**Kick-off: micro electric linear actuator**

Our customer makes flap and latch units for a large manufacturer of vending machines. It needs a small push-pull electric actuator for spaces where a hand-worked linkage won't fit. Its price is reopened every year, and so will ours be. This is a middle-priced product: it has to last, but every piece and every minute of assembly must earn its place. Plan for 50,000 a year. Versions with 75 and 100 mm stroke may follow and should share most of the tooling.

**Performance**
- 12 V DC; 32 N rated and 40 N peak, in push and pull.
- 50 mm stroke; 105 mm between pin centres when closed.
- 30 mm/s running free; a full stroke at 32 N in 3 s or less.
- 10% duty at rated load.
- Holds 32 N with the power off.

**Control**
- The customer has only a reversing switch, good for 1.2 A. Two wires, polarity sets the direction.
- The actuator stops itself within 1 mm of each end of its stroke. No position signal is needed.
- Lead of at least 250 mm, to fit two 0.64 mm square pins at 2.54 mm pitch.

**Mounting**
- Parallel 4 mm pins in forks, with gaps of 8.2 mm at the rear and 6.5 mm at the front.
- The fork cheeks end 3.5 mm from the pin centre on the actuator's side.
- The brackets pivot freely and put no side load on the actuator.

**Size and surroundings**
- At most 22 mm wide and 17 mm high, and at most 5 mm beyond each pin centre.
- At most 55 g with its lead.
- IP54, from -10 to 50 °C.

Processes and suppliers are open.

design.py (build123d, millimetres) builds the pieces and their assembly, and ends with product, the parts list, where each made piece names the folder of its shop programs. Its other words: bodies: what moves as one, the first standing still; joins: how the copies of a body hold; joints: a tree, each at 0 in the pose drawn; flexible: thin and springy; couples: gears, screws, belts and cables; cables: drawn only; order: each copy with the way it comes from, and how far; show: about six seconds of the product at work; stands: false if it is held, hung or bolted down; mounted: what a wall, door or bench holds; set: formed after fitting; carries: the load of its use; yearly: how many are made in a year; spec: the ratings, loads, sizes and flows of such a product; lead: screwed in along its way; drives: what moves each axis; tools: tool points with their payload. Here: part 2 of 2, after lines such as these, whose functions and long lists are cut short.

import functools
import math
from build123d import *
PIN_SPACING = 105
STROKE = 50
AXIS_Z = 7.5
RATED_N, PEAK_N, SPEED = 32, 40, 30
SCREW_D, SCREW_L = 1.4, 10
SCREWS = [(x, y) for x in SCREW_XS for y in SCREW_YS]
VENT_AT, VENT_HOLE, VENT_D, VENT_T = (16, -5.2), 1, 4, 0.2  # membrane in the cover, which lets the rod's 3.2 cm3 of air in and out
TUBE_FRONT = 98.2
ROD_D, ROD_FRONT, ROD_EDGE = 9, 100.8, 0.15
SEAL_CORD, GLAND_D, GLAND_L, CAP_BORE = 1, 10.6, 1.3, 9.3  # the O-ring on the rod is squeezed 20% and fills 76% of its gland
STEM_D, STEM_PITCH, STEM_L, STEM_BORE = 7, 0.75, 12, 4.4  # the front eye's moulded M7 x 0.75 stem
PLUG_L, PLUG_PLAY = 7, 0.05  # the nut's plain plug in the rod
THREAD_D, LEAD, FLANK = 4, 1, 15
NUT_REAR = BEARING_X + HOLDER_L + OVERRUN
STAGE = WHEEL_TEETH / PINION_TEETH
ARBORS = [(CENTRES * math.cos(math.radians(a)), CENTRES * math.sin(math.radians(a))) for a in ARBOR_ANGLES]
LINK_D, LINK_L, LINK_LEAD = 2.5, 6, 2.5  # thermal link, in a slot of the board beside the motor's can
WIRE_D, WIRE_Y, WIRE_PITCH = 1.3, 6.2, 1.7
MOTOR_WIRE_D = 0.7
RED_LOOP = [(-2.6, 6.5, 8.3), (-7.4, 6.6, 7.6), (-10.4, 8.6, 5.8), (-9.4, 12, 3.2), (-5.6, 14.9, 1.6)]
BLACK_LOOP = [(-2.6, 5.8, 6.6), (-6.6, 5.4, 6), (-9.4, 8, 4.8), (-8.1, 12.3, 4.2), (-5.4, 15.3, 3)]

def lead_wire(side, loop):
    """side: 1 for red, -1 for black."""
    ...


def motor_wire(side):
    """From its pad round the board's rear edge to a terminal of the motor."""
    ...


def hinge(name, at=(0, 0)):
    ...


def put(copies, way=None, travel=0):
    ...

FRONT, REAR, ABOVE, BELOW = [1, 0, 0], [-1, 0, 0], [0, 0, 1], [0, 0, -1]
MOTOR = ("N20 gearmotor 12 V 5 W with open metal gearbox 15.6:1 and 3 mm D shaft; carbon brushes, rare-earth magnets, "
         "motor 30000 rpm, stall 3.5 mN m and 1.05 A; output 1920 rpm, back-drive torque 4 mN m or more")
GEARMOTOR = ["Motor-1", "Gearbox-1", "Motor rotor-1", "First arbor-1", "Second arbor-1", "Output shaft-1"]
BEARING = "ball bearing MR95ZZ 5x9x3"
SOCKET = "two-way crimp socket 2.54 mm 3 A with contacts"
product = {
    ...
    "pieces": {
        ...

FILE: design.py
        "Motor": {"bought": MOTOR, "material": "steel", "finish": "zinc steel", "grams": 4.5},
        "Motor rotor": {"bought": MOTOR, "material": "steel", "finish": "steel", "grams": 2},
        "Gearbox": {"bought": MOTOR, "material": "brass", "finish": "brass", "grams": 2.6},
        "First arbor": {"bought": MOTOR, "material": "steel", "finish": "steel", "grams": 0.2},
        "Second arbor": {"bought": MOTOR, "material": "steel", "finish": "steel", "grams": 0.3},
        "Output shaft": {"bought": MOTOR, "material": "steel", "finish": "steel", "grams": 0.6},
        "Cover screw": {"bought": f"TAPPING {SCREW_D}x{SCREW_L}", "finish": "stainless steel"},
        "Bearing inner ring": {"bought": BEARING, "material": "steel", "finish": "steel", "grams": 0.2},
        "Bearing outer ring": {"bought": BEARING, "material": "steel", "finish": "steel", "grams": 0.4},
        "Rod seal": {"bought": f"ORING {ROD_D}x{SEAL_CORD}", "material": "rubber NBR", "finish": "black rubber"},
        "Vent": {"bought": f"self-adhesive vent {VENT_D} mm, waterproof membrane on a polyester backing", "material": "PET", "finish": "white plastic", "grams": 0.01},
        "Thermal link": {"bought": f"one-shot axial thermal link 102 C, 2 A, {LINK_D}x{LINK_L}", "material": "PA6", "finish": "white plastic", "grams": 0.1},
        "Socket": {"bought": SOCKET, "material": "PA6", "finish": "#45444a plastic", "grams": 0.15},
        "Socket contact": {"bought": SOCKET, "material": "brass", "finish": "tin", "grams": 0.08},
    },
    "bodies": {
        "frame": ["Housing-1"],
        "ram": ["Nut-1", "Wiper-1", "Rod-1", "Front eye-1"],
        "screw": ["Lead screw-1", "Coupling-1", "Bearing inner ring-1", "Output shaft-1"],
        "second arbor": ["Second arbor-1"],
        "first arbor": ["First arbor-1"],
        "rotor": ["Motor rotor-1"],
    },
    "joins": [
        ["Label-1", "Housing-1", "glue"], ["Vent-1", "Cover-1", "glue"],
        # One toughened epoxy bonds and seals the stepped joint, the socket between its crush ribs, and what sits in the tube
        ["Cover-1", "Housing-1", "glue"], ["Tube-1", "Housing-1", "glue"], ["Tube-1", "Cover-1", "glue"],
        ["Front cap-1", "Tube-1", "glue"], ["Bearing holder-1", "Tube-1", "glue"], ["Limit board-1", "Tube-1", "glue"],
        ["Rod guide-1", "Tube-1", "glue"], ["Rod guide-1", "Tube-1", "snap"],  # the pegs hold, and the epoxy seals their holes
        # The gearmotor is centred by its own shaft, and then bedded where it lies in an elastic adhesive, free of silicone
        ["Output shaft-1", "Coupling-1", "glue"], ["Motor-1", "Housing-1", "glue"], ["Motor-1", "Cover-1", "glue"],
        ["Thermal link-1", "Limit board-1", "glue"], ["Thermal link-1", "Motor-1", "glue"],  # its leads are soldered to the board, and cooled meanwhile
        ["Coupling-1", "Lead screw-1", "crimp"], ["Coupling-1", "Bearing inner ring-1", "stake"], ["Bearing outer ring-1", "Bearing holder-1", "press"],
        ["Front eye-1", "Rod-1", "glue"],  # screwed home on its shoulder and sealed, while the rod is still empty
        ["Rod-1", "Nut-1", "stake"],  # crimped with the flats of eye and nut on one jig, which sets the pin hole
        ["Nut-1", "Wiper-1", "stake"],
    ],
    "joints": [
        {"name": "stroke", "type": "slide", "on": "frame", "moves": "ram", "at": [TUBE_FRONT, 0, AXIS_Z], "axis": FRONT, "range": [0, STROKE]},
        hinge("screw"), hinge("second arbor", ARBORS[1]), hinge("first arbor", ARBORS[0]), hinge("rotor"),
    ],
    "couples": [
        {"follows": "screw", "drive": "stroke", "ratio": -360 / LEAD, "between": ["Lead screw-1", "Nut-1"]},
        {"follows": "second arbor", "drive": "screw", "ratio": -STAGE, "between": ["Second arbor-1", "Output shaft-1"]},
        {"follows": "first arbor", "drive": "second arbor", "ratio": -STAGE, "between": ["First arbor-1", "Second arbor-1"]},
        {"follows": "rotor", "drive": "first arbor", "ratio": -STAGE, "between": ["Motor rotor-1", "First arbor-1"]},
    ],
    # Greased, at friction 0.1, 32 N and the seal's 4 N ask 12.4 mN m at the screw and 1.06 mN m at the motor (gears 75%): 30% of stall, 0.37 A.
    # It stalls at 100 N, and still at 48 N with the grease spent (friction 0.28).
    # The screw locks itself from friction 0.09. At 0.05, 32 N turn it back with 2.2 mN m, against the gearmotor's 4 mN m of drag.
    "drives": [{"joint": "stroke", "by": ["Motor-1", "Motor rotor-1"], "rated": RATED_N, "peak": PEAK_N, "speed": SPEED, "brake": False}],
    "tools": [{"on": "Front eye-1", "at": [PIN_SPACING, 0, AXIS_Z], "payload_kg": 3.3}],
    # Supply: one rail of 12 V DC, 0.95 A at a start, from the user's H-bridge or reversing switch through the socket. Cutting it is the stop.
    # Red wire (26 AWG) - 0.5 A resettable fuse - D1 and extend track, or D2 and retract track - wiper - common track - thermal link - motor wire (30 AWG) - motor -
    # Each feed track ends at its limit, and the other one lets the motor run back. Past a gap the fingers reach a brake pad, which shorts the motor
    # through D3 or D4 and stops it in 0.35 mm: the ram rests within 0.6 mm of the stroke's end, and 0.6 mm or more short of the hard stop.
    # Red positive extends the rod. A two-way 15 V suppressor diode clamps the break, and 100 nF lie across the motor. All wires are soldered. There is no encoder.
    "cables": [
        {"d": WIRE_D, "finish": "#a81836 plastic", "through": lead_wire(1, RED_LOOP)},
        {"d": WIRE_D, "finish": "#141316 plastic", "through": lead_wire(-1, BLACK_LOOP)},
        {"d": MOTOR_WIRE_D, "finish": "#a81836 plastic", "through": motor_wire(1)},
        {"d": MOTOR_WIRE_D, "finish": "#141316 plastic", "through": motor_wire(-1)},
    ],
    "order": [
        {"group": "ram", "steps": [put(["Rod-1"]), put(["Front eye-1"], FRONT, STEM_L + 3), put(["Nut-1"], REAR, PLUG_L + 3), put(["Wiper-1"], [0, 1, 0], 5)]},
        {"group": "spindle", "steps": [
            put(["Lead screw-1"]), put(["Coupling-1"], REAR, 6), put(["Bearing inner ring-1", "Bearing outer ring-1"], REAR, 6), put(["Bearing holder-1"], FRONT, 70),
            {**put(["@ram"], FRONT, 64), "lead": LEAD, "at": [NUT_REAR, 0, AXIS_Z]}]},
        {"group": "board", "steps": [put(["Limit board-1"]), put(["Thermal link-1"], [0, 1, 0], 5)]},
        # The drive is one bonded unit before it goes into the housing. The board follows the wiper, so that its bevel rides up the fingers from their root
        {"group": "drive", "steps": [
            put(["Tube-1"]), put(["Rod guide-1"], FRONT, 8), put(["@spindle"], REAR, 80), put(["Rod seal-1"], FRONT, 14), put(["Front cap-1"], FRONT, 18),
            put(["@board"], REAR, 70), put(GEARMOTOR, REAR, 28)]},
        {"group": "cover", "steps": [put(["Cover-1"]), put(["Vent-1"], ABOVE, 10)]},
        put(["Housing-1"]),
        put(["@drive"], BELOW, 15),
        put(["Grommet-1"], BELOW, 12),  # it comes in on the lead, which is threaded through it before soldering
        put(["@cover"], BELOW, 12),
        put([f"Cover screw-{k + 1}" for k in range(len(SCREWS))], BELOW, 14),
        put(["Label-1"], ABOVE, 5),
        put(["Socket-1", "Socket contact-1", "Socket contact-2"], ABOVE, 10),  # crimped on the lead beforehand
    ],
    "show": [
        {"move": {"stroke": STROKE}, "seconds": STROKE / SPEED, "steady": True},
        {"move": {"stroke": STROKE}, "seconds": 0.6},
        {"move": {"stroke": STROKE / 2}, "seconds": STROKE / SPEED / 2, "steady": True},
        {"move": {"stroke": STROKE / 2}, "seconds": 0.5},
        {"move": {"stroke": 0.8 * STROKE}, "seconds": 0.3 * STROKE / SPEED, "steady": True},
        {"move": {"stroke": 0}, "seconds": 0.8 * STROKE / SPEED, "steady": True},
    ],
    "stands": False,
    "mounted": ["Housing-1", "Cover-1"],  # by the rear eye, which pivots on the user's pin as the front eye does
    "carries": [{"on": ["Front eye-1"], "newtons": RATED_N, "way": REAR}],
    "spec": {
        "grams": 47,
        "volts": 12, "watts": 5, "ip": 54, "celsius": [-10, 50],
        "loads": [{"on": "Front eye-1", "newtons": PEAK_N, "way": way, "at": [PIN_SPACING, 0, AXIS_Z]} for way in (FRONT, REAR)],
    },
}
